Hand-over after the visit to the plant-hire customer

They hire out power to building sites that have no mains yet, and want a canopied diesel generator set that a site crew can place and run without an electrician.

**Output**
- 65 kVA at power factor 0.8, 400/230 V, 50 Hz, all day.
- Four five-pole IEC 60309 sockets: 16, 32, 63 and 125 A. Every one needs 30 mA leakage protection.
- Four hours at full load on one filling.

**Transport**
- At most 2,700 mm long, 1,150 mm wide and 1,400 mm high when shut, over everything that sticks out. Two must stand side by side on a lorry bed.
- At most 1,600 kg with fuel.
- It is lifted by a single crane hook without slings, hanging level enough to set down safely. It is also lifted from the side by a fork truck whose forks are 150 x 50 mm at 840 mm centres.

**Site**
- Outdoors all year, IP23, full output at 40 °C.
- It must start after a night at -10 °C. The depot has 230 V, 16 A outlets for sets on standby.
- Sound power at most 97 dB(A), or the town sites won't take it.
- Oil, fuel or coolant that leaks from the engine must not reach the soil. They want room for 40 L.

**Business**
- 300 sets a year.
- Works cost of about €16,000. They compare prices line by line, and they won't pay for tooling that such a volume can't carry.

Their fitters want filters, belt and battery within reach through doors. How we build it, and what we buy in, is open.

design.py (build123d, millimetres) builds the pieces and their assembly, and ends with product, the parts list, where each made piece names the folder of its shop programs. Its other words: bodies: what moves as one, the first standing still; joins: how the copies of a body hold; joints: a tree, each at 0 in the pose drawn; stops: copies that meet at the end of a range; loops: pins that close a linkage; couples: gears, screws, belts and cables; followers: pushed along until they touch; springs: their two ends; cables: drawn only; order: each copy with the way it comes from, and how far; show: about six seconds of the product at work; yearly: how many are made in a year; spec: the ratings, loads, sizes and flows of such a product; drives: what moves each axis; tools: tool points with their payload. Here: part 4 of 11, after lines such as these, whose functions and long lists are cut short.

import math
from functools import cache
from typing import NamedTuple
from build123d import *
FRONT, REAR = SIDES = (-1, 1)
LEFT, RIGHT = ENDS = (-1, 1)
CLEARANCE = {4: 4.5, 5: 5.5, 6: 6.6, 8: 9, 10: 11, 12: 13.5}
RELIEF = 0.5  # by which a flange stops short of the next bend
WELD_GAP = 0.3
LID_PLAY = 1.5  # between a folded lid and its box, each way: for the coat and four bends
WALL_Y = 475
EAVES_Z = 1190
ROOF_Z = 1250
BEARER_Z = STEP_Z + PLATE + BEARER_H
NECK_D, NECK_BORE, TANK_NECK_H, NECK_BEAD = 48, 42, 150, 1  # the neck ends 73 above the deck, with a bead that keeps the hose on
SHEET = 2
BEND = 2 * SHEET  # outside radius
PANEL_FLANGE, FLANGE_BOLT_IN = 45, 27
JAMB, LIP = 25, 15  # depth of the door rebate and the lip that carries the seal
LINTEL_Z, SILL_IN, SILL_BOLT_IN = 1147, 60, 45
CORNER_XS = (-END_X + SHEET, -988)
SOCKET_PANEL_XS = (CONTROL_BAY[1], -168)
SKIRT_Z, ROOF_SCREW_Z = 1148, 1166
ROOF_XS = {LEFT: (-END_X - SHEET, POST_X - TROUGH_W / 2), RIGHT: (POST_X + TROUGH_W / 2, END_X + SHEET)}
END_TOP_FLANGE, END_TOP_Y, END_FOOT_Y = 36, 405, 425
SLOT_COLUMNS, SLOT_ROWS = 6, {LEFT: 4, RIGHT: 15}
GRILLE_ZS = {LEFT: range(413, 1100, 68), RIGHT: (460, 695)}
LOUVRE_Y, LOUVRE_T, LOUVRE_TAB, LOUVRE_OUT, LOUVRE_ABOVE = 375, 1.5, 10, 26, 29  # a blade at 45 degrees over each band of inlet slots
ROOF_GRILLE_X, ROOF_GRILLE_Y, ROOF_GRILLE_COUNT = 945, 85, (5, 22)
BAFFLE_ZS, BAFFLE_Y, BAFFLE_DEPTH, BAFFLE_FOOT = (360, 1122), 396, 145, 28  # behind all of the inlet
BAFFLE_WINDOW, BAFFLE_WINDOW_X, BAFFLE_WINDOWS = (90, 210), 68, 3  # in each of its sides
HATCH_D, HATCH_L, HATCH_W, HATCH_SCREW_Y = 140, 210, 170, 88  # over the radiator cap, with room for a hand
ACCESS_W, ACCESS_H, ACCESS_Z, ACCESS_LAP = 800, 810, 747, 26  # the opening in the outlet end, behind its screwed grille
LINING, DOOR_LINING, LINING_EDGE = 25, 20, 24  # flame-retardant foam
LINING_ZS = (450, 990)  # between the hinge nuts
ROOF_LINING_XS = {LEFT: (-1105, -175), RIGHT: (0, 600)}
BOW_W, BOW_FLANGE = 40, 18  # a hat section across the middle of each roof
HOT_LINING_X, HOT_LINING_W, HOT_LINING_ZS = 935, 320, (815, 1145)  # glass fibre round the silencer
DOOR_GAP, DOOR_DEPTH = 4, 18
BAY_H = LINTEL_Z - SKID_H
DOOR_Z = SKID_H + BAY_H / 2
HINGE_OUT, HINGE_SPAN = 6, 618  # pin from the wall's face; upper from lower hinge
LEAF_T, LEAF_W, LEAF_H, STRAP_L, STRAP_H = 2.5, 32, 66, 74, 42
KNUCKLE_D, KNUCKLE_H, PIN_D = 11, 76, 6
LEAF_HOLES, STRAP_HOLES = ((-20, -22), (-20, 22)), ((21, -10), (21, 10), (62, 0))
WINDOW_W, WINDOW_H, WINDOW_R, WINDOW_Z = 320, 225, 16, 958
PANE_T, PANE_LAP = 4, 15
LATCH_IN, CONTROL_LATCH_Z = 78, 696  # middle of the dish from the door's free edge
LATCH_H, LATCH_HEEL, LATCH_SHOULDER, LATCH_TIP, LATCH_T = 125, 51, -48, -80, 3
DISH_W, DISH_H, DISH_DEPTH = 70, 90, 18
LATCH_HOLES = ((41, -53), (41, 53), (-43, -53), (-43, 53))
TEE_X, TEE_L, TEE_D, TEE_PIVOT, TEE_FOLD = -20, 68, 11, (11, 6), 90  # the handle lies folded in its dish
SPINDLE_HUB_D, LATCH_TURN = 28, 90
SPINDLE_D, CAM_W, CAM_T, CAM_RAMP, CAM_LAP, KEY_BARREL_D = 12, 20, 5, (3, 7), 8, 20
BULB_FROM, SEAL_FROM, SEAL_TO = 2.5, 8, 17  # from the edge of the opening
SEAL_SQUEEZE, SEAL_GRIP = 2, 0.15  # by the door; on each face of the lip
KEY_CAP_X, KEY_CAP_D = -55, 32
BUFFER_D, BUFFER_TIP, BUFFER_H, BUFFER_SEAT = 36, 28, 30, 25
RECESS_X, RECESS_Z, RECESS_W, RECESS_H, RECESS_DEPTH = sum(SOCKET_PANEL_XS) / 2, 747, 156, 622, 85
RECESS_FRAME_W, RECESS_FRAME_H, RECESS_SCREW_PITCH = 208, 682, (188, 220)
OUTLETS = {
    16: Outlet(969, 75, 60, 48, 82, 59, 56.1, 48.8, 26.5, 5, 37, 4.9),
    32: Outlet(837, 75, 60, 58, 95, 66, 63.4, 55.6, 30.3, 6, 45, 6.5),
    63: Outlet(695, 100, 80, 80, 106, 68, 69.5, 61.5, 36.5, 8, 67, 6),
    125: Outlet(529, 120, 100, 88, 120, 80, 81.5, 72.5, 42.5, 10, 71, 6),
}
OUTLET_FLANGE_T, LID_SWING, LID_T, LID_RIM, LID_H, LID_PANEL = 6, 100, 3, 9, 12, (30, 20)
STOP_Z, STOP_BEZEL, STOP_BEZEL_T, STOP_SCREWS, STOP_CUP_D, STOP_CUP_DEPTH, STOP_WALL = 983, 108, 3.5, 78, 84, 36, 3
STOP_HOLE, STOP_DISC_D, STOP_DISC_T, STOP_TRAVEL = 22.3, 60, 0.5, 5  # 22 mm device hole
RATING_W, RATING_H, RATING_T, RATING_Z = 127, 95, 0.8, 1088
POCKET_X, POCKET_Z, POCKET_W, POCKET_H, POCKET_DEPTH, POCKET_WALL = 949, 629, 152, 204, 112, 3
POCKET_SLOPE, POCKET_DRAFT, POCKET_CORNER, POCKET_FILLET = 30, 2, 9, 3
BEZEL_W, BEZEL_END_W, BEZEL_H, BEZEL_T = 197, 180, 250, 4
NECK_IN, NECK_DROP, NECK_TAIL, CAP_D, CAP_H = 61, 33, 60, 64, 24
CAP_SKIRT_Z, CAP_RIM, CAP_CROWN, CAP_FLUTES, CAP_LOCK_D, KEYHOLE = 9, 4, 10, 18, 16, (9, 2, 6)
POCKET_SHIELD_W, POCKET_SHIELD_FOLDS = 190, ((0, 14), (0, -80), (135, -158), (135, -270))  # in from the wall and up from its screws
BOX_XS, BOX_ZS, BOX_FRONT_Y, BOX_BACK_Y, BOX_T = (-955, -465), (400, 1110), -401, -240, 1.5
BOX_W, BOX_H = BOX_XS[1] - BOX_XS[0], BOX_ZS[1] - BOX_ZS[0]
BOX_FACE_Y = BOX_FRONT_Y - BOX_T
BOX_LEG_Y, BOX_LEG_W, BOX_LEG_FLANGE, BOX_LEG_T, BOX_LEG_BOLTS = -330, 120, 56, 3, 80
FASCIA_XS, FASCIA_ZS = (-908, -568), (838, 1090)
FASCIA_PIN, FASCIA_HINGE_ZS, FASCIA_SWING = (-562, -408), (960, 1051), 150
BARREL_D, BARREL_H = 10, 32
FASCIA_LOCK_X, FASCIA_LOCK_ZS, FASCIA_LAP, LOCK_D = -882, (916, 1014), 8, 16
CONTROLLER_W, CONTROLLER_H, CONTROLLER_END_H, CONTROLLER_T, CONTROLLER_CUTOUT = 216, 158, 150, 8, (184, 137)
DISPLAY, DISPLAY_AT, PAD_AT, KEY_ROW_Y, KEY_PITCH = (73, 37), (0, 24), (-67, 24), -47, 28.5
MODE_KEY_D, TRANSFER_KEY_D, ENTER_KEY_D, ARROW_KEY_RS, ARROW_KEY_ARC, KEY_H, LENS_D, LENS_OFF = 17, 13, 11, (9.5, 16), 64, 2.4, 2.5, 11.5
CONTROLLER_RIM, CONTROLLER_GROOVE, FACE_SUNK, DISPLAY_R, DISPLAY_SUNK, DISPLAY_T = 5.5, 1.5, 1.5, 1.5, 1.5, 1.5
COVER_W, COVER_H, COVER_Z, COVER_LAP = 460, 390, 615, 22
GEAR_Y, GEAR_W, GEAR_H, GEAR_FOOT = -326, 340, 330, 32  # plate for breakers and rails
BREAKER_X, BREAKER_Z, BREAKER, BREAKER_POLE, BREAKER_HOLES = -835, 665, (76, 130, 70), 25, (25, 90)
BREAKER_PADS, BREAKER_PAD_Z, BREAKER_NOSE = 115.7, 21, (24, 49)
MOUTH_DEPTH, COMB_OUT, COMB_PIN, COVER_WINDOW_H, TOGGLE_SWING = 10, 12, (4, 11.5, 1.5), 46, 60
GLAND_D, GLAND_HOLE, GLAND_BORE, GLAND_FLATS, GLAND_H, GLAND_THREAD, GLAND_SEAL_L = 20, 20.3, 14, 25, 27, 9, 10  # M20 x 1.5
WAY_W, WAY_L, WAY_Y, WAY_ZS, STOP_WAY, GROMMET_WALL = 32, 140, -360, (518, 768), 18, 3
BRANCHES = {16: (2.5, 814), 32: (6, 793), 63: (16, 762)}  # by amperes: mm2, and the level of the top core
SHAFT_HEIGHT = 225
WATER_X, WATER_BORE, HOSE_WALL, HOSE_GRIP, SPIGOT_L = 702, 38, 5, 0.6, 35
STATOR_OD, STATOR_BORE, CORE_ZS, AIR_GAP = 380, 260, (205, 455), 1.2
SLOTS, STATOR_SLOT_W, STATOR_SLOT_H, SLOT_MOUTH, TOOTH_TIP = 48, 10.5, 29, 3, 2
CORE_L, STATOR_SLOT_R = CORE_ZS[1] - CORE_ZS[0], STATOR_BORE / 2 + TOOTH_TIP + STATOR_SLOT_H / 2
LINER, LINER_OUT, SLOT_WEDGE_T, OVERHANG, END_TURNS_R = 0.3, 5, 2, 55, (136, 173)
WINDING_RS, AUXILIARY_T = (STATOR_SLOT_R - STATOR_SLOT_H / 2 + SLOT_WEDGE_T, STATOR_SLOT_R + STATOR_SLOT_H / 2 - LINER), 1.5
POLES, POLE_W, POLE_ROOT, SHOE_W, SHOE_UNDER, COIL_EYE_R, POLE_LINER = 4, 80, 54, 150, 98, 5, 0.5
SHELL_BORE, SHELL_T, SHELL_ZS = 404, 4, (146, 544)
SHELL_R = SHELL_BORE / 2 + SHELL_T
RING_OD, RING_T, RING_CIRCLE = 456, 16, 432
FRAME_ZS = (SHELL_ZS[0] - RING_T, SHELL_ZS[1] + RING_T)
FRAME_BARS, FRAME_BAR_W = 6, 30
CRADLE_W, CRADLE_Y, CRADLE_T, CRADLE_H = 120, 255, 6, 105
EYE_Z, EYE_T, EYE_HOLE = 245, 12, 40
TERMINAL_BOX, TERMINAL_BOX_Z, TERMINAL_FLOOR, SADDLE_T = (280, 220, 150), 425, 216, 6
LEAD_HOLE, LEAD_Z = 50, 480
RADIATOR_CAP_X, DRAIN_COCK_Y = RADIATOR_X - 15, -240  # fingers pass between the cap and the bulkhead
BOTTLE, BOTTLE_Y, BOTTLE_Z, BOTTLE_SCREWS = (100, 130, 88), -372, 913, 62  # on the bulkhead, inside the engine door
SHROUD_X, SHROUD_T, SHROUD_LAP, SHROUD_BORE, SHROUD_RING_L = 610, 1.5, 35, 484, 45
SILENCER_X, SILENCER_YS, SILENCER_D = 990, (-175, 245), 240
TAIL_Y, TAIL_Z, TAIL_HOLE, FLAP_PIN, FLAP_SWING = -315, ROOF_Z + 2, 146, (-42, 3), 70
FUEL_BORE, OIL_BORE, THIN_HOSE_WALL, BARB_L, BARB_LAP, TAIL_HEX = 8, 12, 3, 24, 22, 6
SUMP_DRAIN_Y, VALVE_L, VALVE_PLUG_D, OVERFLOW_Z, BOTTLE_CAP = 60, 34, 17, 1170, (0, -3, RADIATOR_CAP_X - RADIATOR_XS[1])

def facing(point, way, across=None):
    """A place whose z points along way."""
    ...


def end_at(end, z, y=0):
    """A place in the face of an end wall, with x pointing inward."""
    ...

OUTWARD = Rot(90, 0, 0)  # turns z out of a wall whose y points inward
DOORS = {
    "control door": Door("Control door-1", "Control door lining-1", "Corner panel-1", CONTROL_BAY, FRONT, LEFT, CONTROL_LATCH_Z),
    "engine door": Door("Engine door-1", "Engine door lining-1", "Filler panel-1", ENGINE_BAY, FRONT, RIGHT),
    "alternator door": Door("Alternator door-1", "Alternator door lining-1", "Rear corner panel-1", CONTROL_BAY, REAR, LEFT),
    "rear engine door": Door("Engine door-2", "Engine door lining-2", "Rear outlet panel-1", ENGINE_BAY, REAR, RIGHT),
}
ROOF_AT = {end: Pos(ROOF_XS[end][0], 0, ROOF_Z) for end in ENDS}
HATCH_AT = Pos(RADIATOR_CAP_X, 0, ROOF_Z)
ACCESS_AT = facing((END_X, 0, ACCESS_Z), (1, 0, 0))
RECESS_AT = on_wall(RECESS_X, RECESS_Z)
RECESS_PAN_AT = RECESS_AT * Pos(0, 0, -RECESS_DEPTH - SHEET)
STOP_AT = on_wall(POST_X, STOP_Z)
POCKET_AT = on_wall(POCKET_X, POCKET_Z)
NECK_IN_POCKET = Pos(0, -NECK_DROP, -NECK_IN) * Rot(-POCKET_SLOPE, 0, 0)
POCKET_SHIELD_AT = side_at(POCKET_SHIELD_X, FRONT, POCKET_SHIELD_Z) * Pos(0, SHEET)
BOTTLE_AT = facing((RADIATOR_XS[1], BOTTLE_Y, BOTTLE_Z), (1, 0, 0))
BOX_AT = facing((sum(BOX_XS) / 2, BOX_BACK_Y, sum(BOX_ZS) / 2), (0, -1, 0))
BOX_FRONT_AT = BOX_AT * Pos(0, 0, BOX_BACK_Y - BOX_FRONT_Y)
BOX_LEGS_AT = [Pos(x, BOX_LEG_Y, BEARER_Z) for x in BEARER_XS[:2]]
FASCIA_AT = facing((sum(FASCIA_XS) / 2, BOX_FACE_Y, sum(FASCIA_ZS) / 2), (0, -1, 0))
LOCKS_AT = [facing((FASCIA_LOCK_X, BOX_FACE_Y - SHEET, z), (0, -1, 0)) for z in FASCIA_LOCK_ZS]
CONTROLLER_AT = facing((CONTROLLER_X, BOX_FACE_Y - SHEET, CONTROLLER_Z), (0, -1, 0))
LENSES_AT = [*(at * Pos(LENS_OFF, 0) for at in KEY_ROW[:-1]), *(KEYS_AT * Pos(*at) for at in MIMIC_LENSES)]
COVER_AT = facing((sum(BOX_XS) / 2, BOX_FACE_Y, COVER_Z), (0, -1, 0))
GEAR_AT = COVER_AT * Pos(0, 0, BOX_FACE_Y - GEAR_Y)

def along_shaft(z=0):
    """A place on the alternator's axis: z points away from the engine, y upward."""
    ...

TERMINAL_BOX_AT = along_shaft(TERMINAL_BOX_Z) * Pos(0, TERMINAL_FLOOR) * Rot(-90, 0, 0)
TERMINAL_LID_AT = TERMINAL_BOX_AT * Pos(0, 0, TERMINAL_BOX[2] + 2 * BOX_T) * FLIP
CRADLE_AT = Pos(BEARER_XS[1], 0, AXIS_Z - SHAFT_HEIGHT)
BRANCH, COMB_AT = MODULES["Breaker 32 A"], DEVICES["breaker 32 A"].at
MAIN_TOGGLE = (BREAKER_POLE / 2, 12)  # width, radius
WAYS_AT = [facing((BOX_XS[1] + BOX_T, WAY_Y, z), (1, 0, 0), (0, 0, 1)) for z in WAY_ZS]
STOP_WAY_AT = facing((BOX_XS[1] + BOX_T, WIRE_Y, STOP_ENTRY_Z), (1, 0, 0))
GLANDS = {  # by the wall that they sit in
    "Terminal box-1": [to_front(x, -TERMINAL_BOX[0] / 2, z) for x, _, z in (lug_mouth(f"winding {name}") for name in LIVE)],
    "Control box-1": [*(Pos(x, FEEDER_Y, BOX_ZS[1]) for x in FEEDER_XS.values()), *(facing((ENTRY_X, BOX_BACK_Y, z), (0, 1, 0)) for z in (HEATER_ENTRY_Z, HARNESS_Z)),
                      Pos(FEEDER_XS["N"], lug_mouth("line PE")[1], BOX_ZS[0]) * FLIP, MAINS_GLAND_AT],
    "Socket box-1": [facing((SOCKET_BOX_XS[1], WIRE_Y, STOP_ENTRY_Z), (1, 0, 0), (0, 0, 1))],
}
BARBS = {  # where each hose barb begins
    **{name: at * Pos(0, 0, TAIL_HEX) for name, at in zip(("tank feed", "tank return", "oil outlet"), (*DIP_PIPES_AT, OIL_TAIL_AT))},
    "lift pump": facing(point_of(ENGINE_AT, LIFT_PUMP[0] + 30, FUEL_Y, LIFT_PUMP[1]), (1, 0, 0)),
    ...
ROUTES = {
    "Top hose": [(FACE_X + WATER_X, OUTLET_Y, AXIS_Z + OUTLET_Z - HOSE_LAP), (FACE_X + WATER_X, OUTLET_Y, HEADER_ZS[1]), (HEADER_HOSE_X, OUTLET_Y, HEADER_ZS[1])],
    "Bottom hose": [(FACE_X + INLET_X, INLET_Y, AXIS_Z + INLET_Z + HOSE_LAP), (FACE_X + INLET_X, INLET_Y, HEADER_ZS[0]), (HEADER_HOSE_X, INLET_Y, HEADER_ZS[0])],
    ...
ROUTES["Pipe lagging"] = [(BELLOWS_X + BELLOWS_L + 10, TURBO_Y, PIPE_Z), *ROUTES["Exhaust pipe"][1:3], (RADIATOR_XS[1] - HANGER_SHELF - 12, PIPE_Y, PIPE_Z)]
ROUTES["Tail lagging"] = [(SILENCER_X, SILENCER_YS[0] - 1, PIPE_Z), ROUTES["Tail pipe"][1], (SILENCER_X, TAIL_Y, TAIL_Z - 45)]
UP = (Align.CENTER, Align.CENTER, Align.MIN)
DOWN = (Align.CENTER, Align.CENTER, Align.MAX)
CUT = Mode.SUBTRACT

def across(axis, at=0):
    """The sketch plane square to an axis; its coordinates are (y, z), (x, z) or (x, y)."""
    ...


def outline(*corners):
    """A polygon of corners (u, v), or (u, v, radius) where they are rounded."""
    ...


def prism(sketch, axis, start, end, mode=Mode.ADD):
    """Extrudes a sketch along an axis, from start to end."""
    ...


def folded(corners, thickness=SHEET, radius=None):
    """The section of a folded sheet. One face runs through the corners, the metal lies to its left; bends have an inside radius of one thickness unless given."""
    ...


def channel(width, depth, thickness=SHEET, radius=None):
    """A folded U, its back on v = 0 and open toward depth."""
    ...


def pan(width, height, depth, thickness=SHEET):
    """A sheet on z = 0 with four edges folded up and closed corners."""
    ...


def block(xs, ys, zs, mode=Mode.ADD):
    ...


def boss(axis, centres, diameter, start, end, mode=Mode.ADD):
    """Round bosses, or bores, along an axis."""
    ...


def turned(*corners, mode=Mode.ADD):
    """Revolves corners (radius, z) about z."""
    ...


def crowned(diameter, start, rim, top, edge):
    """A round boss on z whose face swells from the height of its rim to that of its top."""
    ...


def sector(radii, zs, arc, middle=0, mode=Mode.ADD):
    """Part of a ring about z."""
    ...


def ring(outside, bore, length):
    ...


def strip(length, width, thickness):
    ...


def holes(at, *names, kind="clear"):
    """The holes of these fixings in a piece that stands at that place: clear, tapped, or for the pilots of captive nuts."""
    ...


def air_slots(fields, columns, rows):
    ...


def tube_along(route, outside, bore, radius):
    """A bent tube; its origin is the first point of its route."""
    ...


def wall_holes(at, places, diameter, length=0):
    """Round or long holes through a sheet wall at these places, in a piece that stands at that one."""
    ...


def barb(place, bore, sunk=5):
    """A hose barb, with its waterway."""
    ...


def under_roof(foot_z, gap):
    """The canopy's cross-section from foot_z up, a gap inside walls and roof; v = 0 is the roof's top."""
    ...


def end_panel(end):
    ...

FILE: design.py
def make_inlet_end():
    with BuildPart() as panel:
        add(end_panel(LEFT))
        air_slots([facing((0, 0, z - ROOF_Z), (1, 0, 0)) for z in GRILLE_ZS[LEFT]], SLOT_COLUMNS, SLOT_ROWS[LEFT])
    return panel.part


def make_outlet_end():
    at = end_at(RIGHT, ROOF_Z)
    with BuildPart() as panel:
        add(end_panel(RIGHT))
        with BuildSketch(at.inverse() * ACCESS_AT):
            RectangleRounded(ACCESS_W, ACCESS_H, 10)
        extrude(amount=-SHEET, mode=CUT)
        holes(at, "outlet grille", kind="pilot")
    return panel.part


def make_outlet_grille():
    """Unscrews from outside, and opens the bay with the radiator's core, the exhaust joint and the filler hose."""
    with BuildPart() as panel:
        with BuildSketch():
            RectangleRounded(ACCESS_W + 2 * ACCESS_LAP, ACCESS_H + 2 * ACCESS_LAP, 10)
        extrude(amount=SHEET)
        air_slots([Pos(0, z - ACCESS_Z) for z in GRILLE_ZS[RIGHT]], SLOT_COLUMNS, SLOT_ROWS[RIGHT])
        holes(ACCESS_AT, "outlet grille")
    return panel.part


def make_inlet_baffle():  # open above, below and at the sides
    height = BAFFLE_ZS[1] - BAFFLE_ZS[0]
    with BuildPart() as baffle:
        section = folded([(0, BAFFLE_Y + BAFFLE_FOOT), (0, BAFFLE_Y), (BAFFLE_DEPTH, BAFFLE_Y), (BAFFLE_DEPTH, -BAFFLE_Y), (0, -BAFFLE_Y), (0, -BAFFLE_Y - BAFFLE_FOOT)])
        prism(section, "Z", 0, height)
        with BuildSketch(Plane.XZ):
            with Locations((BAFFLE_WINDOW_X, height / 2)), GridLocations(0, height / BAFFLE_WINDOWS, 1, BAFFLE_WINDOWS):
                RectangleRounded(*BAFFLE_WINDOW, 10)
        extrude(amount=BAFFLE_Y + SHEET, both=True, mode=CUT)
    return baffle.part


@cache
def make_inlet_louvre():
    with BuildPart() as louvre:
        prism(folded([(-LOUVRE_OUT, -LOUVRE_OUT), (0, 0), (0, LOUVRE_TAB)], LOUVRE_T), "Y", -LOUVRE_Y, LOUVRE_Y)
    return louvre.part


def roof(end):
    half, slope, skirt = WALL_Y + SHEET, ROOF_Z - EAVES_Z, SKIRT_Z - ROOF_Z
    with BuildPart() as part:
        section = folded([(half, skirt), (half, -slope), (half - slope, 0), (slope - half, 0), (-half, -slope), (-half, skirt)])
        prism(section, "X", 0, ROOF_XS[end][1] - ROOF_XS[end][0])
        holes(ROOF_AT[end], "skirts", "roof ends")
    return part.part


def make_left_roof():
    return roof(LEFT)


def make_right_roof():
    start = ROOF_XS[RIGHT][0]
    with BuildPart() as part:
        add(roof(RIGHT))
        boss("Z", [(SILENCER_X - start, TAIL_Y)], TAIL_HOLE, -SHEET, 0, CUT)
        boss("Z", [(RADIATOR_CAP_X - start, 0)], HATCH_D, -SHEET, 0, CUT)
        holes(ROOF_AT[RIGHT], "hatch", kind="pilot")
        air_slots([Pos(ROOF_GRILLE_X - start, ROOF_GRILLE_Y) * Rot(0, 0, 90)], *ROOF_GRILLE_COUNT)
    return part.part


@cache
def make_roof_gable():  # closes a roof toward the lifting trough, and drips inside its flashing
    with BuildPart() as gable:
        prism(under_roof(LINTEL_Z + 2 * SHEET, 0), "X", -SHEET / 2, SHEET / 2)
    return gable.part


@cache
def make_roof_bow():
    half, brim = BOW_W / 2 - SHEET, BOW_W / 2 + BOW_FLANGE
    with BuildPart() as bow:
        prism(folded([(brim, 0), (half, 0), (half, SHEET - LINING), (-half, SHEET - LINING), (-half, 0), (-brim, 0)]), "Y", -END_TOP_Y, END_TOP_Y)
    return bow.part


def make_coolant_hatch():
    with BuildPart() as hatch:
        with BuildSketch():
            RectangleRounded(HATCH_W, HATCH_L, 30)
        extrude(amount=SHEET)
        holes(HATCH_AT, "hatch")
    return hatch.part


def lining(width, height):
    with BuildPart() as foam:
        Box(width, height, LINING, align=DOWN)
    return foam.part


@cache
def make_corner_lining():
    return lining(CORNER_XS[1] - CORNER_XS[0] - 2 * LINING_EDGE, LINING_ZS[1] - LINING_ZS[0])


@cache
def make_wall_lining():
    return lining(SOCKET_PANEL_XS[1] - SOCKET_PANEL_XS[0] - 2 * LINING_EDGE, LINING_ZS[1] - LINING_ZS[0])


def roof_lining(end):
    return lining((ROOF_LINING_XS[end][1] - ROOF_LINING_XS[end][0] - BOW_W) / 2 - BOW_FLANGE, 2 * END_TOP_Y)


@cache
def make_left_roof_lining():
    return roof_lining(LEFT)


@cache
def make_right_roof_lining():
    return roof_lining(RIGHT)


def make_hot_end_lining():
    return lining(ACCESS_W - 10, HOT_LINING_ZS[1] - HOT_LINING_ZS[0])


def make_hot_wall_lining():
    return lining(HOT_LINING_W, LINTEL_Z - LINING_ZS[0])


def make_baffle_lining():
    return lining(2 * (BAFFLE_Y - BEND), BAFFLE_ZS[1] - BAFFLE_ZS[0])


def make_rating_plate():
    with BuildPart() as plate:
        with BuildSketch():
            RectangleRounded(RATING_W, RATING_H, 3)
        extrude(amount=RATING_T)
    return plate.part


# ---------------------------------------------------------------- Doors and their hardware
def door_leaf(name):
    door = DOORS[name]
    with BuildPart() as leaf:
        add(pan(door.width, BAY_H - 2 * DOOR_GAP, DOOR_DEPTH), rotation=(-90, 0, 0))
        with BuildSketch(door.middle.inverse() * door.latch * OUTWARD):
            RectangleRounded(DISH_W + 5, DISH_H + 5, 8)
            with Locations((KEY_CAP_X / 2, 0)):
                SlotCenterToCenter(-KEY_CAP_X, KEY_BARREL_D + 2)
        extrude(amount=-SHEET, mode=CUT)
        holes(door.middle, f"{name} straps", f"{name} latch")
    return leaf.part


def make_control_door():
    with BuildPart() as leaf:
        add(door_leaf("control door"))
        with BuildSketch(Plane.XZ):
            with Locations((0, WINDOW_Z - DOOR_Z)):
                RectangleRounded(WINDOW_W, WINDOW_H, WINDOW_R)
        extrude(amount=-SHEET, mode=CUT)
    return leaf.part


@cache
def make_engine_door():
    return door_leaf("engine door")


def make_alternator_door():
    return door_leaf("alternator door")


def make_window_pane():
    with BuildPart() as pane:
        with BuildSketch():
            RectangleRounded(WINDOW_W + 2 * PANE_LAP, WINDOW_H + 2 * PANE_LAP, WINDOW_R)
        extrude(amount=-PANE_T)
    return pane.part


def door_lining(name):
    door = DOORS[name]
    with BuildPart() as foam:
        with BuildSketch(across("Y", SHEET)):
            Rectangle(door.width - 2 * LINING_EDGE, BAY_H - 2 * (DOOR_GAP + LINING_EDGE))
            with Locations((door.width / 2 - LATCH_IN, door.latch_z - DOOR_Z)):
                Rectangle(KEY_BARREL_D - 2 * KEY_CAP_X + 4, LATCH_H, mode=CUT)
            with Locations((-door.width / 2, 0)), GridLocations(0, HINGE_SPAN, 1, 2):
                Rectangle(2 * STRAP_L, LEAF_H, mode=CUT)
        extrude(amount=-DOOR_LINING)
    return foam.part


def make_control_door_lining():
    with BuildPart() as foam:
        add(door_lining("control door"))
        with BuildSketch(across("Y", SHEET)):
            with Locations((0, WINDOW_Z - DOOR_Z)):
                RectangleRounded(WINDOW_W + 2 * PANE_LAP + 6, WINDOW_H + 2 * PANE_LAP + 6, WINDOW_R)
        extrude(amount=-DOOR_LINING, mode=CUT)
    return foam.part


@cache
def make_engine_door_lining():
    return door_lining("engine door")


def make_alternator_door_lining():
    return door_lining("alternator door")


def door_seal(name):
    """A push-on strip round the opening: its groove grips the lips, its bulb meets the door's folded edge."""
    door = DOORS[name]
    width = door.width + 2 * DOOR_GAP
    with BuildPart() as seal:
        for inset, near, far in ((BULB_FROM, DOOR_DEPTH - SEAL_SQUEEZE, JAMB), (SEAL_FROM, JAMB, JAMB + 2 * SHEET)):
            with BuildSketch(across("Y", far)):
                RectangleRounded(width - 2 * inset, BAY_H - 2 * inset, 2)
                Rectangle(width - 2 * SEAL_TO, BAY_H - 2 * SEAL_TO, mode=CUT)
            extrude(amount=far - near)
        with BuildSketch(across("Y", JAMB + SHEET - SEAL_GRIP)):
            Rectangle(width, BAY_H)
            Rectangle(width - 2 * LIP, BAY_H - 2 * LIP, mode=CUT)
        extrude(amount=SHEET - 2 * SEAL_GRIP, mode=CUT)
        block((0, width), (JAMB + SHEET / 2, PANEL_FLANGE), (-DISH_H, DISH_H), CUT)  # the back leg is trimmed at the cam
    return seal.part


@cache
def make_wide_seal():
    return door_seal("control door")


@cache
def make_narrow_seal():
    return door_seal("engine door")


@cache
def make_hinge_leaf():
    with BuildPart() as leaf:
        prism(outline((0, -LEAF_H / 2), (0, LEAF_H / 2), (-LEAF_W, LEAF_H / 2, 4), (-LEAF_W, -LEAF_H / 2, 4)), "Y", -LEAF_T, 0)
        boss("Z", [(0, -HINGE_OUT)], KNUCKLE_D, -KNUCKLE_H / 2, KNUCKLE_H / 2)
        fillet(leaf.edges().group_by(Axis.Z)[0] + leaf.edges().group_by(Axis.Z)[-1], 2.5)
        block((-KNUCKLE_D / 2 - 1, KNUCKLE_D), (-2 * HINGE_OUT, 0), (-STRAP_H / 2 - 0.1, STRAP_H / 2 + 0.1), CUT)
        boss("Z", [(0, -HINGE_OUT)], PIN_D, -LEAF_H / 2, LEAF_H / 2)
        boss("Y", LEAF_HOLES, CLEARANCE[5], -LEAF_T, 0, CUT)
    return leaf.part


@cache
def make_hinge_strap():
    half = STRAP_H / 2
    with BuildPart() as strap:
        prism(outline((0, -half), (STRAP_L / 2, -half, 60), (STRAP_L, -half / 2, 10), (STRAP_L, half / 2, 10), (STRAP_L / 2, half, 60), (0, half)), "Y", -LEAF_T, 0)
        boss("Z", [(0, -HINGE_OUT)], KNUCKLE_D, -half, half)
        boss("Z", [(0, -HINGE_OUT)], PIN_D + 0.1, -half, half, CUT)
        boss("Y", STRAP_HOLES, CLEARANCE[5], -LEAF_T, 0, CUT)
    return strap.part


@cache
def make_latch_dish():
    half = LATCH_H / 2
    with BuildPart() as dish:
        prism(outline((LATCH_HEEL, -half, 12), (LATCH_HEEL, half, 12), (LATCH_SHOULDER, half, 12), (LATCH_TIP, 0, 25), (LATCH_SHOULDER, -half, 12)), "Y", -LATCH_T, 0)
        chamfer(dish.faces().sort_by(Axis.Y)[0].edges(), 2)
        with BuildSketch(Plane.XZ):
            RectangleRounded(DISH_W + 4, DISH_H + 4, 8)
        extrude(amount=-DISH_DEPTH - 2)
        with BuildSketch(across("Y", DISH_DEPTH)):
            RectangleRounded(DISH_W, DISH_H, 6)
        extrude(amount=DISH_DEPTH + LATCH_T, mode=CUT)
        boss("Y", [(KEY_CAP_X, 0)], KEY_BARREL_D, 0, DISH_DEPTH + 2)
        boss("Y", [(TEE_PIVOT[0], 0)], SPINDLE_D + 8, DISH_DEPTH, JAMB + SHEET)
        boss("Y", [(TEE_PIVOT[0], 0)], SPINDLE_D + 0.1, DISH_DEPTH, JAMB + SHEET, CUT)
        boss("Y", LATCH_HOLES, CLEARANCE[5], -LATCH_T, 0, CUT)
    return dish.part

@cache
def make_latch_cam():
    """With its spindle and the handle's pin. The cam's ramps draw the door onto its seal."""
    (x, y), grip, half, tip = TEE_PIVOT, JAMB + SHEET, CAM_W / 2, LATCH_IN + DOOR_GAP - LIP + CAM_LAP
    with BuildPart() as cam:
        boss("Y", [(x, 0)], SPINDLE_HUB_D, 2 * y, DISH_DEPTH)
        fillet(cam.faces().sort_by(Axis.Y)[0].edges(), 2)
        boss("Y", [(x, 0)], SPINDLE_D, DISH_DEPTH, grip + CAM_T)
        block((x - TEE_D / 2, x + TEE_D / 2), (y, 2 * y), (-4, 4))
        boss("Z", [TEE_PIVOT], TEE_D, -4, 4)
        boss("Z", [TEE_PIVOT], 5, -TEE_D, TEE_D)
        section = outline((grip + CAM_T, -half), (grip + CAM_T, half), (grip + CAM_RAMP[0], half), (grip, half - CAM_RAMP[1]), (grip, CAM_RAMP[1] - half), (grip + CAM_RAMP[0], -half))
        prism(section, "X", x - SPINDLE_D, tip)
        prism(outline((tip - CAM_LAP / 2, grip), (tip, grip), (tip, grip + CAM_RAMP[0])), "Z", -half, half, CUT)
    return cam.part


@cache
def make_latch_handle():
    (x, y), half = TEE_PIVOT, TEE_D / 2
    with BuildPart() as handle:
        boss("Z", [(TEE_X, y)], TEE_D, -TEE_L / 2, TEE_L / 2)
        fillet(handle.edges().filter_by(GeomType.CIRCLE), 4)
        fork = [(TEE_X, 4.5), (x - 15, 4.5, 4), (x - 9, TEE_D, 6), (x, TEE_D)]
        prism(outline(*fork, *((corner[0], -corner[1], *corner[2:]) for corner in fork[::-1])), "Y", y - 4, y + 4)
        boss("Z", [TEE_PIVOT], TEE_D, -TEE_D, TEE_D)
        block((x - half - 0.5, x + TEE_D), (0, 2 * y), (-4.1, 4.1), CUT)
        boss("Z", [TEE_PIVOT], 5.1, -TEE_D, TEE_D, CUT)
    return handle.part


@cache
def make_latch_cap():
    with BuildPart() as cap:
        boss("Y", [(KEY_CAP_X, 0)], KEY_CAP_D, -LATCH_T - 6, -LATCH_T)
        fillet(cap.faces().sort_by(Axis.Y)[0].edges(), 2.5)
    return cap.part


@cache
def make_door_buffer():
    with BuildPart() as buffer:
        turned((CLEARANCE[6] / 2, 0), (BUFFER_D / 2, 0), (BUFFER_TIP / 2, BUFFER_H, 1), (7, BUFFER_H), (7, BUFFER_SEAT), (CLEARANCE[6] / 2, BUFFER_SEAT))
    return buffer.part


# ---------------------------------------------------------------- Sockets, emergency stop, filler
def make_recess_frame():
    with BuildPart() as frame:
        with BuildSketch():
            RectangleRounded(RECESS_FRAME_W, RECESS_FRAME_H, 3)
            Rectangle(RECESS_W, RECESS_H, mode=CUT)
        extrude(amount=SHEET)
        holes(RECESS_AT, "recess")
    return frame.part


def make_recess_pan():
    with BuildPart() as part:
        add(pan(RECESS_W + 2 * SHEET, RECESS_H + 2 * SHEET, RECESS_DEPTH + SHEET))
        for amps, outlet in OUTLETS.items():
            boss("Z", [(0, outlet.z - RECESS_Z)], round(outlet.shroud) + 2, 0, SHEET, CUT)
            holes(RECESS_PAN_AT, f"outlet {amps}", kind="pilot")
    return part.part


def lid_pin(amps):
    """The lid's hinge pin as (y, z), above the socket's mouth."""
    return OUTLETS[amps].ring / 2 + 4, OUTLETS[amps].length


def socket(amps):
    outlet, (pin_y, pin_z) = OUTLETS[amps], lid_pin(amps)
    barrel = outlet.shroud / 2 + 4.5
    with BuildPart() as body:
        with BuildSketch():
            RectangleRounded(outlet.flange, outlet.flange, 7)
            with GridLocations(outlet.holes, outlet.holes, 2, 2):
                Circle(CLEARANCE[5] / 2, mode=CUT)
        extrude(amount=OUTLET_FLANGE_T)
        with BuildSketch():
            Circle(barrel)
            Rectangle(12, outlet.shroud / 2 + outlet.key + 2.5, align=(Align.CENTER, Align.MAX))
        extrude(amount=outlet.length)
        Cylinder(round(outlet.shroud) / 2, outlet.depth * 0.7, align=DOWN)  # terminals
        block((-8, 8), (barrel - 2, pin_y + 3), (pin_z - 20, pin_z - 13))
        block((-8, 8), (pin_y - 3, pin_y + 3), (pin_z - 13, pin_z))
        boss("X", [(pin_y, pin_z)], 6, -8, 8)
        boss("X", [(pin_y, pin_z)], 3, -17, 17)
        with BuildSketch(Plane.XY.offset(outlet.length)):  # IEC 60309: room for the plug's shroud, key and pins
            Circle(outlet.shroud / 2 + 0.7)
            Rectangle(7, outlet.shroud / 2 + outlet.key + 0.6, align=(Align.CENTER, Align.MAX))
            Circle(outlet.shroud_bore / 2 - 1, mode=CUT)
            with PolarLocations(outlet.pin_circle / 2, 5, -90):
                Circle(outlet.pin / 2 + 0.3)
            with Locations((0, -outlet.pin_circle / 2)):
                Circle(outlet.pin / 2 + 1.3)
        extrude(amount=-outlet.depth - 1, mode=CUT)
        with BuildSketch(Plane.XY.offset(-outlet.depth * 0.7)):
            with PolarLocations(outlet.pin_circle / 2, 5, -90):
                Circle(outlet.pin / 2 + 1)
        extrude(amount=14, mode=CUT)
    return body.part


def socket_lid(amps):
    outlet, (pin_y, pin_z) = OUTLETS[amps], lid_pin(amps)
    with BuildPart() as lid:
        boss("Z", [(0, 0)], outlet.ring - 8, pin_z, pin_z + LID_T)
        crowned(outlet.lid, pin_z + LID_T, pin_z + LID_RIM, pin_z + LID_H, 2)
        with BuildSketch(Plane.XY.offset(pin_z)):  # flat panel for the rating
            RectangleRounded(*LID_PANEL, 2)
        extrude(amount=LID_H + 0.3)
        for xs in ((-17, -8.1), (8.1, 17)):
            block(xs, (outlet.lid / 2 - 5, pin_y), (pin_z, pin_z + LID_T))
            boss("X", [(pin_y, pin_z)], 7, *xs)
        boss("X", [(pin_y, pin_z)], 3.1, -17, 17, CUT)
    return lid.part


def socket_ring(amps):
    """The bayonet ring that holds the lid on its gasket."""
    outlet = OUTLETS[amps]
    rim, face = outlet.ring / 2, outlet.length
    with BuildPart() as part:
        turned((rim - 5, face - 9), (rim, face - 9), (rim, face + 7, 3), (outlet.lid / 2, face + 7), (outlet.lid / 2, face + LID_T), (rim - 4, face + LID_T), (rim - 4, face), (rim - 5, face))
        with Locations((0, 0, face - 9)), PolarLocations(rim + 2, 12, 15):
            Cylinder(3, 12, align=UP, mode=CUT)
        block((-17.5, 17.5), (outlet.lid / 2 - 5, rim), (face - 9, face + LID_T), CUT)
    return part.part


def bowed(width, height, end_width, end_height, radius):
    """A rounded rectangle whose sides bulge from the corners, end_width by end_height apart, to width by height."""
    x, y = end_width / 2, end_height / 2
    with BuildSketch() as sketch:
        with BuildLine():
            for k in (-1, 1):
                for points, bulge in ((((k * x, -y), (k * width / 2, 0), (k * x, y)), width - end_width), (((-x, k * y), (0, k * height / 2), (x, k * y)), height - end_height)):
                    ThreePointArc(*points) if bulge else Line(points[0], points[2])
        make_face()
        fillet(sketch.vertices(), radius)
    return sketch.sketch


def stop_room(wall):
    """The drafted well that guards the button, grown by wall."""
    rim, draft, floor = STOP_CUP_D / 2 + wall, STOP_CUP_DEPTH * math.tan(math.radians(3)), -STOP_CUP_DEPTH - wall
    with BuildPart() as room:
        turned((0, STOP_BEZEL_T), (rim, STOP_BEZEL_T), (rim - draft, floor, 2.5 + wall), (0, floor))
    return room.part


def make_stop_shroud():
    with BuildPart() as shroud:
        prism(bowed(STOP_BEZEL, STOP_BEZEL, STOP_BEZEL - 10, STOP_BEZEL - 10, 16), "Z", 0, STOP_BEZEL_T)
        fillet(shroud.faces().sort_by(Axis.Z)[-1].edges(), 1.5)
        add(stop_room(STOP_WALL))
        add(stop_room(0), mode=CUT)
        boss("Z", [(0, 0)], STOP_HOLE, -STOP_CUP_DEPTH - STOP_WALL, 0, CUT)
        holes(STOP_AT, "stop")
    return shroud.part


def make_stop_disc():
    return ring(STOP_DISC_D, STOP_HOLE, STOP_DISC_T)


def make_stop_body():
    with BuildPart() as body:
        turned((0, -13), (11, -13), (11, 0), (14.75, 0), (14.75, 11, 1.2), (9.1, 11), (9.1, 8 - STOP_TRAVEL), (0, 8 - STOP_TRAVEL))
    return body.part


def make_stop_head():
    with BuildPart() as head:
        turned((0, 8), (9, 8), (9, 20), (20, 20, 1.5), (20, 39, 9), (0, 39))
    return head.part


def make_stop_nut():
    with BuildPart() as nut:
        add(ring(29, 22, 6))
        with PolarLocations(14.5, 12):
            Cylinder(1.5, 6, align=UP, mode=CUT)
    return nut.part


def make_stop_contacts():
    with BuildPart() as contacts:
        with BuildSketch(Plane.XY.offset(-13)):
            RectangleRounded(29.5, 29.5, 2)
        extrude(amount=-6)
        with Locations((0, 0, -19)), GridLocations(10, 0, 2, 1):
            Box(9.7, 38, 28, align=DOWN)
        with Locations((0, 0, -39)), GridLocations(10, 38, 2, 2):
            Box(4.5, 12, 4.5, mode=CUT)  # wire entries
    return contacts.part


def pocket_room(wall):
    """The filler pocket's room, grown by wall: drafted sides and a floor that slopes up toward the back."""
    with BuildPart() as room:
        with BuildSketch(Plane.XY.offset(BEZEL_T)):
            RectangleRounded(POCKET_W + 2 * wall, POCKET_H + 2 * wall, POCKET_CORNER + wall)
        extrude(amount=-POCKET_DEPTH - BEZEL_T - wall, taper=POCKET_DRAFT)
        split(bisect_by=Plane(NECK_IN_POCKET).offset(-wall))
        back, floor = room.faces().sort_by(Axis.Z)[0], room.faces().sort_by_distance(NECK_IN_POCKET.position)[0]
        fillet({*back.edges(), *floor.edges()}, POCKET_FILLET + wall)
    return room.part


def make_filler_pocket():
    with BuildPart() as pocket:
        prism(bowed(BEZEL_W, BEZEL_H, BEZEL_END_W, BEZEL_H, 16), "Z", 0, BEZEL_T)
        fillet(pocket.faces().sort_by(Axis.Z)[-1].edges(), 2)
        add(pocket_room(POCKET_WALL))
        add(pocket_room(0), mode=CUT)
        with Locations((NECK_IN_POCKET * Pos(0, 0, -POCKET_WALL / 2)).position):  # the neck's hole draws with the mould
            Cone(NECK_D / 2 - 0.25, NECK_D / 2 + 1, NECK_D, mode=CUT)
        holes(POCKET_AT, "pocket")
    return pocket.part


def make_filler_neck():
    bore, tube = NECK_BORE / 2, NECK_D / 2
    with BuildPart() as neck:
        turned((bore, -NECK_TAIL), (tube, -NECK_TAIL), (tube, 0), (CAP_D / 2 + 3, 0), (CAP_D / 2 + 3, 3), (tube, 3), (tube, CAP_H), (bore, CAP_H))
    return neck.part


def make_filler_nut():
    with BuildPart() as nut:
        with BuildSketch():
            RegularPolygon(30, 6, major_radius=False)
            Circle(NECK_D / 2, mode=CUT)
        extrude(amount=8)
    return nut.part


def make_fuel_cap():
    top = CAP_H + CAP_CROWN
    with BuildPart() as cap:
        crowned(CAP_D, CAP_SKIRT_Z, CAP_H + CAP_RIM, top, 4)
        boss("Z", [(0, 0)], NECK_D, CAP_SKIRT_Z, CAP_H, CUT)
        with PolarLocations(CAP_D / 2 + 2.2, CAP_FLUTES, 180 / CAP_FLUTES):
            Cylinder(3, top, align=UP, mode=CUT)
        boss("Z", [(0, 0)], CAP_LOCK_D, CAP_H, top + 0.5)
        with Locations((0, 0, top)):
            Box(*KEYHOLE, rotation=(0, 0, -35), mode=CUT)
    return cap.part


def make_filler_hose():
    return tube_along(ROUTES["Filler hose"], NECK_D + 2 * HOSE_WALL, NECK_D - HOSE_GRIP, 75)


def make_pocket_shield():  # hangs on the two screws above the filler, and keeps the exhaust's heat off its pocket
    with BuildPart() as shield:
        prism(folded(POCKET_SHIELD_FOLDS, SHROUD_T), "X", -POCKET_SHIELD_W / 2, POCKET_SHIELD_W / 2)
        holes(POCKET_SHIELD_AT, "pocket shield")
    return shield.part


def make_overflow_bottle():
    width, height, depth = BOTTLE
    with BuildPart() as bottle:
        block((-width / 2, width / 2), (-25 - height, -25), (-depth, 0))
        fillet(bottle.edges(), 10)
        block((-45, 45), (-40, 14), (-4, 0))
        boss("Y", [BOTTLE_CAP[::2]], 36, -25, BOTTLE_CAP[1])
        barb(BOTTLE_AT.inverse() * BARBS["bottle"], FUEL_BORE)
        holes(BOTTLE_AT, "bottle")
    return bottle.part


# ---------------------------------------------------------------- Control box
@cache
def make_box_leg():
    height, web = BOX_ZS[0] - BEARER_Z, -BOX_LEG_FLANGE / 2 - 4
    with BuildPart() as leg:
        prism(folded([(web + BOX_LEG_FLANGE, height), (web, height), (web, 0), (web + BOX_LEG_FLANGE, 0)], BOX_LEG_T), "Y", -BOX_LEG_W / 2, BOX_LEG_W / 2)
        holes(BOX_LEGS_AT[0], "box legs", "box")
    return leg.part


def make_control_box():
    with BuildPart() as box:
        add(pan(BOX_W, BOX_H, BOX_BACK_Y - BOX_FRONT_Y, BOX_T))
        wall_holes(BOX_AT, GLANDS["Control box-1"], GLAND_HOLE)
        wall_holes(BOX_AT, WAYS_AT, WAY_W, WAY_L)
        wall_holes(BOX_AT, [STOP_WAY_AT], STOP_WAY)
        holes(BOX_AT, "box")
        holes(BOX_AT, "gear plate", "control plate", "toroid", "box top", kind="pilot")
    return box.part


def make_box_front():
    with BuildPart() as front:
        with BuildSketch():
            RectangleRounded(BOX_W, BOX_H, 2)
            with Locations(tuple((BOX_FRONT_AT.inverse() * FASCIA_AT).position)[:2]):
                RectangleRounded(FASCIA_XS[1] - FASCIA_XS[0] - 2 * FASCIA_LAP, FASCIA_ZS[1] - FASCIA_ZS[0] - 2 * FASCIA_LAP, 4, mode=CUT)
            with Locations((0, COVER_Z - sum(BOX_ZS) / 2)):
                RectangleRounded(COVER_W - 2 * COVER_LAP, COVER_H - 2 * COVER_LAP, 4, mode=CUT)
        extrude(amount=BOX_T)
        holes(BOX_FRONT_AT, "cover", kind="pilot")
    return front.part


def make_fascia():
    with BuildPart() as fascia:
        with BuildSketch():
            RectangleRounded(FASCIA_XS[1] - FASCIA_XS[0], FASCIA_ZS[1] - FASCIA_ZS[0], 4)
        extrude(amount=SHEET)
        with Locations(FASCIA_AT.inverse() * CONTROLLER_AT):
            Box(*CONTROLLER_CUTOUT, SHEET, align=DOWN, mode=CUT)
        with Locations(*(FASCIA_AT.inverse() * at for at in LOCKS_AT)):
            Cylinder(LOCK_D / 2 + 0.1, SHEET, align=DOWN, mode=CUT)
    return fascia.part


def make_breaker_cover():
    with BuildPart() as cover:
        with BuildSketch():
            RectangleRounded(COVER_W, COVER_H, 4)
            with Locations((BREAKER_X - sum(BOX_XS) / 2, BREAKER_Z - COVER_Z)):
                Rectangle(*(size + 2 * RELIEF for size in BREAKER_NOSE), mode=CUT)
            with Locations((COMB_AT.position.X - sum(BOX_XS) / 2, BREAKER_Z - COVER_Z)):
                Rectangle(len(BRANCHES) * BRANCH.width + 1, COVER_WINDOW_H, mode=CUT)
        extrude(amount=BOX_T)
        holes(COVER_AT, "cover")
    return cover.part


def make_gear_plate():
    half, back = GEAR_W / 2, GEAR_Y - BOX_BACK_Y + BOX_T
    with BuildPart() as plate:
        section = folded([(-half - GEAR_FOOT, back), (-half, back), (-half, -SHEET), (half, -SHEET), (half, back), (half + GEAR_FOOT, back)])
        prism(section, "Y", -GEAR_H / 2, GEAR_H / 2)
        holes(GEAR_AT, "gear plate", "insulators")
        holes(GEAR_AT, "breaker", "breaker rail", "cord clip", kind="pilot")
    return plate.part


def toggle_pocket(width, radius, face):
    boss("X", [(0, face - radius / 2)], 2 * radius + 0.1, -width / 2 - 0.1, width / 2 + 0.1, CUT)


@cache
def toggle(width, radius):
    """A breaker's handle, switched on."""
    with BuildPart() as handle:
        boss("X", [(0, 0)], 2 * radius, -width / 2, width / 2)
        with Locations(Rot(-TOGGLE_SWING / 2, 0, 0)):
            Box(width, 0.6 * radius, 2.2 * radius, align=UP)
    return handle.part


def make_breaker_case():
    width, height, depth = BREAKER
    with BuildPart() as case:
        Box(width, height, depth, align=UP)
        with BuildSketch(Plane.XY.offset(depth)):  # the nose fills the cover's window
            Rectangle(*BREAKER_NOSE)
            Rectangle(MAIN_TOGGLE[0] + 1, 2 * MAIN_TOGGLE[1] + 2, mode=CUT)
        extrude(amount=GEAR_Y - BOX_FACE_Y + BOX_T - depth)
        toggle_pocket(*MAIN_TOGGLE, depth)
        with Locations((0, 0, BREAKER_PAD_Z)), GridLocations(BREAKER_POLE, height, 3, 2):
            Box(17.5, 31, depth, align=UP, mode=CUT)
        with Locations((0, 0, BREAKER_PAD_Z)), GridLocations(BREAKER_POLE, BREAKER_PADS, 3, 2):
            Cylinder(3.5, 14, align=DOWN, mode=CUT)
        with GridLocations(*BREAKER_HOLES, 2, 2):
            Cylinder(2.7, depth, align=UP, mode=CUT)
    return case.part


@cache
def make_breaker_pad():
    with BuildPart() as pad:
        Box(16.5, 14.3, 4, align=UP)
        Cylinder(3, 4, align=UP, mode=CUT)
    return pad.part


@cache
def make_barrel_pin():
    """The lower half of a weld-on hinge, with its flag on the box front."""
    with BuildPart() as half:
        turned((0, -BARREL_H / 2), (BARREL_D / 2, -BARREL_H / 2, 2), (BARREL_D / 2, 0), (2.5, 0), (2.5, 12), (0, 12))
        block((0, 14), (BOX_FACE_Y - FASCIA_PIN[1] - 2.5, BOX_FACE_Y - FASCIA_PIN[1]), (2 - BARREL_H / 2, 0))
    return half.part


@cache
def make_barrel_socket():
    """The upper half, with its flag on the fascia."""
    with BuildPart() as half:
        turned((0, 0), (BARREL_D / 2, 0), (BARREL_D / 2, BARREL_H / 2, 2), (0, BARREL_H / 2))
        block((-14, 0), (BOX_FACE_Y - SHEET - FASCIA_PIN[1] - 2.5, BOX_FACE_Y - SHEET - FASCIA_PIN[1]), (0, BARREL_H / 2 - 2))
        Cylinder(2.55, 13, align=UP, mode=CUT)
    return half.part


@cache
def make_lock_body():
    with BuildPart() as body:
        turned((5, -12), (LOCK_D / 2, -12), (LOCK_D / 2, 0), (14, 0), (13, 5, 2), (5, 5))
    return body.part


@cache
def make_lock_nut():
    with BuildPart() as nut:
        with BuildSketch():
            RegularPolygon(10.5, 6, major_radius=False, rotation=30)
            Circle(LOCK_D / 2, mode=CUT)
        extrude(amount=4)
    return nut.part


@cache
def make_lock_cam():
    grip, reach = -SHEET - BOX_T, FASCIA_XS[0] - FASCIA_LOCK_X
    with BuildPart() as cam:
        turned((0, -12), (4.95, -12), (4.95, 5), (8, 5), (8, 8, 1), (0, 8))
        block((-6, 6), (-1, 1), (6, 8), CUT)
        prism(outline((8, -12), (-14, -12), (-14, grip), (reach, grip), (reach, grip - 3), (-17, grip - 3), (-17, -15), (8, -15)), "Y", -6, 6)
    return cam.part


def controller_outline(inset=0):
    return bowed(*(size - 2 * inset for size in (CONTROLLER_W, CONTROLLER_H, CONTROLLER_W, CONTROLLER_END_H)), 12 - inset)


def make_controller_case():
    face = CONTROLLER_T - FACE_SUNK
    with BuildPart() as case:
        prism(controller_outline(), "Z", 0, CONTROLLER_T)
        fillet(case.faces().sort_by(Axis.Z)[-1].edges(), 3)
        prism(controller_outline(CONTROLLER_RIM), "Z", face - CONTROLLER_GROOVE, CONTROLLER_T, CUT)
        prism(controller_outline(CONTROLLER_RIM + CONTROLLER_GROOVE), "Z", 0, face)
        with BuildSketch(Plane.XY.offset(face)):
            with Locations(DISPLAY_AT):
                RectangleRounded(*DISPLAY, DISPLAY_R)
        extrude(amount=-DISPLAY_SUNK - DISPLAY_T, mode=CUT)
        with Locations(*(CONTROLLER_AT.inverse() * at for at in LENSES_AT)):  # indicator lamps
            Cylinder(LENS_D / 2, 0.5, align=UP)
        Box(CONTROLLER_CUTOUT[0] - 1, CONTROLLER_CUTOUT[1] - 1, 26, align=DOWN)
        with GridLocations(0, 110, 1, 2):  # plug-in terminal rows
            Box(160, 14, 35, align=DOWN)
    return case.part


@cache
def make_controller_clip():
    with BuildPart() as clip:
        Box(8, 14, 18, align=(Align.MIN, Align.CENTER, Align.MAX))
    return clip.part


def make_controller_display():
    with BuildPart() as display:
        with BuildSketch(Plane.XY.offset(-DISPLAY_SUNK)):
            RectangleRounded(*DISPLAY, DISPLAY_R)
        extrude(amount=-DISPLAY_T)
    return display.part


@cache
def round_key(diameter):
    with BuildPart() as key:
        crowned(diameter, 0, KEY_H / 2, KEY_H, 0.8)
    return key.part


@cache
def make_arrow_key():
    with BuildPart() as key:
        sector(ARROW_KEY_RS, (0, KEY_H), ARROW_KEY_ARC)
        fillet(key.edges().filter_by(Axis.Z), 1.5)
        fillet(key.faces().sort_by(Axis.Z)[-1].edges(), 1)
    return key.part


# ---------------------------------------------------------------- Alternator: frame and stator
def make_frame_shell():
    with BuildPart() as shell:
        add(ring(2 * SHELL_R, SHELL_BORE, SHELL_ZS[1] - SHELL_ZS[0]))
        boss("Y", [(0, LEAD_Z - SHELL_ZS[0])], LEAD_HOLE, 0, SHELL_R, CUT)
    return shell.part


@cache
def make_frame_ring():
    """Its register and face are turned after welding, with the frame on a mandrel in the core's bore: that centres the air gap."""
    with BuildPart() as part:
        add(ring(RING_OD, SHELL_BORE, RING_T))
        holes(along_shaft(FRAME_ZS[0]), "adaptor", kind="tapped")
    return part.part


@cache
def make_frame_bar():
    """Holds the core off the shell, so that air passes between them. It is welded to the bare core and then into the shell, before the winding goes in."""
    with BuildPart() as bar:
        with BuildSketch():
            with Locations((-STATOR_OD / 2, 0)):
                Circle((SHELL_BORE - WELD_GAP) / 2)
                Circle(STATOR_OD / 2, mode=CUT)
            Rectangle(2 * FRAME_BAR_W, FRAME_BAR_W, mode=Mode.INTERSECT)
        extrude(amount=CORE_L)
    return bar.part


def make_cradle():
    with BuildPart() as cradle:
        prism(channel(CRADLE_W, CRADLE_H, CRADLE_T, 8), "Y", -CRADLE_Y, CRADLE_Y)
        boss("X", [(0, SHAFT_HEIGHT)], 2 * SHELL_R, -CRADLE_W, CRADLE_W, CUT)
        for side in SIDES:
            prism(outline((side * CRADLE_Y, CRADLE_H - 65), (side * CRADLE_Y, CRADLE_H), (side * (CRADLE_Y - 65), CRADLE_H)), "X", -CRADLE_W, CRADLE_W, CUT)
        holes(CRADLE_AT, "cradle mounts", "cradle earth")
    return cradle.part


def make_lifting_eye():
    with BuildPart() as eye:
        prism(outline((0, -50), (85, -30, 28), (85, 30, 28), (0, 50)), "X", -EYE_T / 2, EYE_T / 2)
        boss("X", [(45, 0)], EYE_HOLE, -EYE_T, EYE_T, CUT)
    return eye.part


@cache
def make_box_saddle():
    with BuildPart() as saddle:
        with BuildSketch():
            Rectangle(TERMINAL_BOX[0] - 40, 40, align=(Align.CENTER, Align.MAX))
            with Locations((0, -TERMINAL_FLOOR)):
                Circle(SHELL_R, mode=CUT)
        extrude(amount=SADDLE_T / 2, both=True)
    return saddle.part


def make_terminal_box():
    with BuildPart() as box:
        add(pan(*TERMINAL_BOX, BOX_T))
        boss("Z", [(0, TERMINAL_BOX_Z - LEAD_Z)], LEAD_HOLE, 0, BOX_T, CUT)
        wall_holes(TERMINAL_BOX_AT, GLANDS["Terminal box-1"], GLAND_HOLE)
        holes(TERMINAL_BOX_AT, "terminal lid", "board", "regulator", kind="pilot")
    return box.part


def make_terminal_lid():
    with BuildPart() as lid:
        add(pan(*(size + 2 * BOX_T + LID_PLAY for size in TERMINAL_BOX[:2]), 30, BOX_T))
        holes(TERMINAL_LID_AT, "terminal lid")
    return lid.part


def make_stator_core():
    with BuildPart() as core:
        with BuildSketch():
            Circle(STATOR_OD / 2)
            Circle(STATOR_BORE / 2, mode=CUT)
            with PolarLocations(STATOR_SLOT_R, SLOTS):
                Rectangle(STATOR_SLOT_H, STATOR_SLOT_W, mode=CUT)
            with PolarLocations(STATOR_BORE / 2, SLOTS):
                Rectangle(3 * TOOTH_TIP, SLOT_MOUTH, mode=CUT)
        extrude(amount=CORE_L)
    return core.part


def slot_winding(count, radii, width, length, overhang, end_radii):
    """The room that a winding fills: a side in each lined slot, from its wedge to its floor, and the end turns."""
    half = [(radii[0], width / 2), (radii[1] - math.copysign(LINER, radii[1] - radii[0]), width / 2), (radii[1], width / 2 - LINER)]
    side = outline(*((r, -v) for r, v in half), *half[::-1])
    with BuildPart() as winding:
        with BuildSketch(Plane.XY.offset(-overhang / 2)):
            with PolarLocations(0, count):
                add(side)
        extrude(amount=length + overhang)
        for near, far in ((-LINER_OUT - 1, -overhang), (length + LINER_OUT + 1, length + overhang)):
            turned((end_radii[0], near), (end_radii[1], near), (end_radii[1], far, 8), (end_radii[0], far, 8))
    return winding.part

@cache
def make_auxiliary_winding():
    """One layer of glass-covered wire, waved through one slot a pole, between the wedge and the main winding."""
    (inner, _), width, clear = WINDING_RS, STATOR_SLOT_W - 2 * LINER, LINER_OUT + 1
    with BuildPart() as winding:
        with BuildSketch(Plane.XY.offset(-clear - width / 2)):
            with PolarLocations(inner + AUXILIARY_T / 2, POLES):
                Rectangle(AUXILIARY_T, width)
        extrude(amount=CORE_L + 2 * clear + width)
        with Locations((0, 0, -clear - width), (0, 0, CORE_L + clear)):
            add(ring(2 * END_TURNS_R[0], 2 * (END_TURNS_R[0] - AUXILIARY_T), width))
    return winding.part


def make_stator_winding():
    """Three phases in star, 14 conductors a slot, two paths. The coils span 8 of a pole's 12 slots, which cancels the third harmonic."""
    with BuildPart() as winding:
        add(slot_winding(SLOTS, WINDING_RS, STATOR_SLOT_W - 2 * LINER, CORE_L, OVERHANG, END_TURNS_R))
        with Locations((0, 0, CORE_L / 2)), PolarLocations(WINDING_RS[0], POLES):  # room for the auxiliary winding
            Box(2 * AUXILIARY_T, STATOR_SLOT_W, CORE_L + 2 * OVERHANG, mode=CUT)
        with Locations((0, 0, -LINER_OUT - 1 - OVERHANG), (0, 0, CORE_L + LINER_OUT + 1)):
            Cylinder(END_TURNS_R[0], OVERHANG, align=UP, mode=CUT)
    return winding.part


@cache
def make_slot_liner():
    floor, mouth, half = STATOR_SLOT_H / 2, SLOT_WEDGE_T - STATOR_SLOT_H / 2, STATOR_SLOT_W / 2
    with BuildPart() as liner:
        prism(folded([(mouth, -half), (floor, -half), (floor, half), (mouth, half)], LINER), "Z", 0, CORE_L + 2 * LINER_OUT)
    return liner.part


@cache
def make_slot_wedge():
    return strip(SLOT_WEDGE_T, STATOR_SLOT_W, CORE_L + 2 * LINER_OUT)
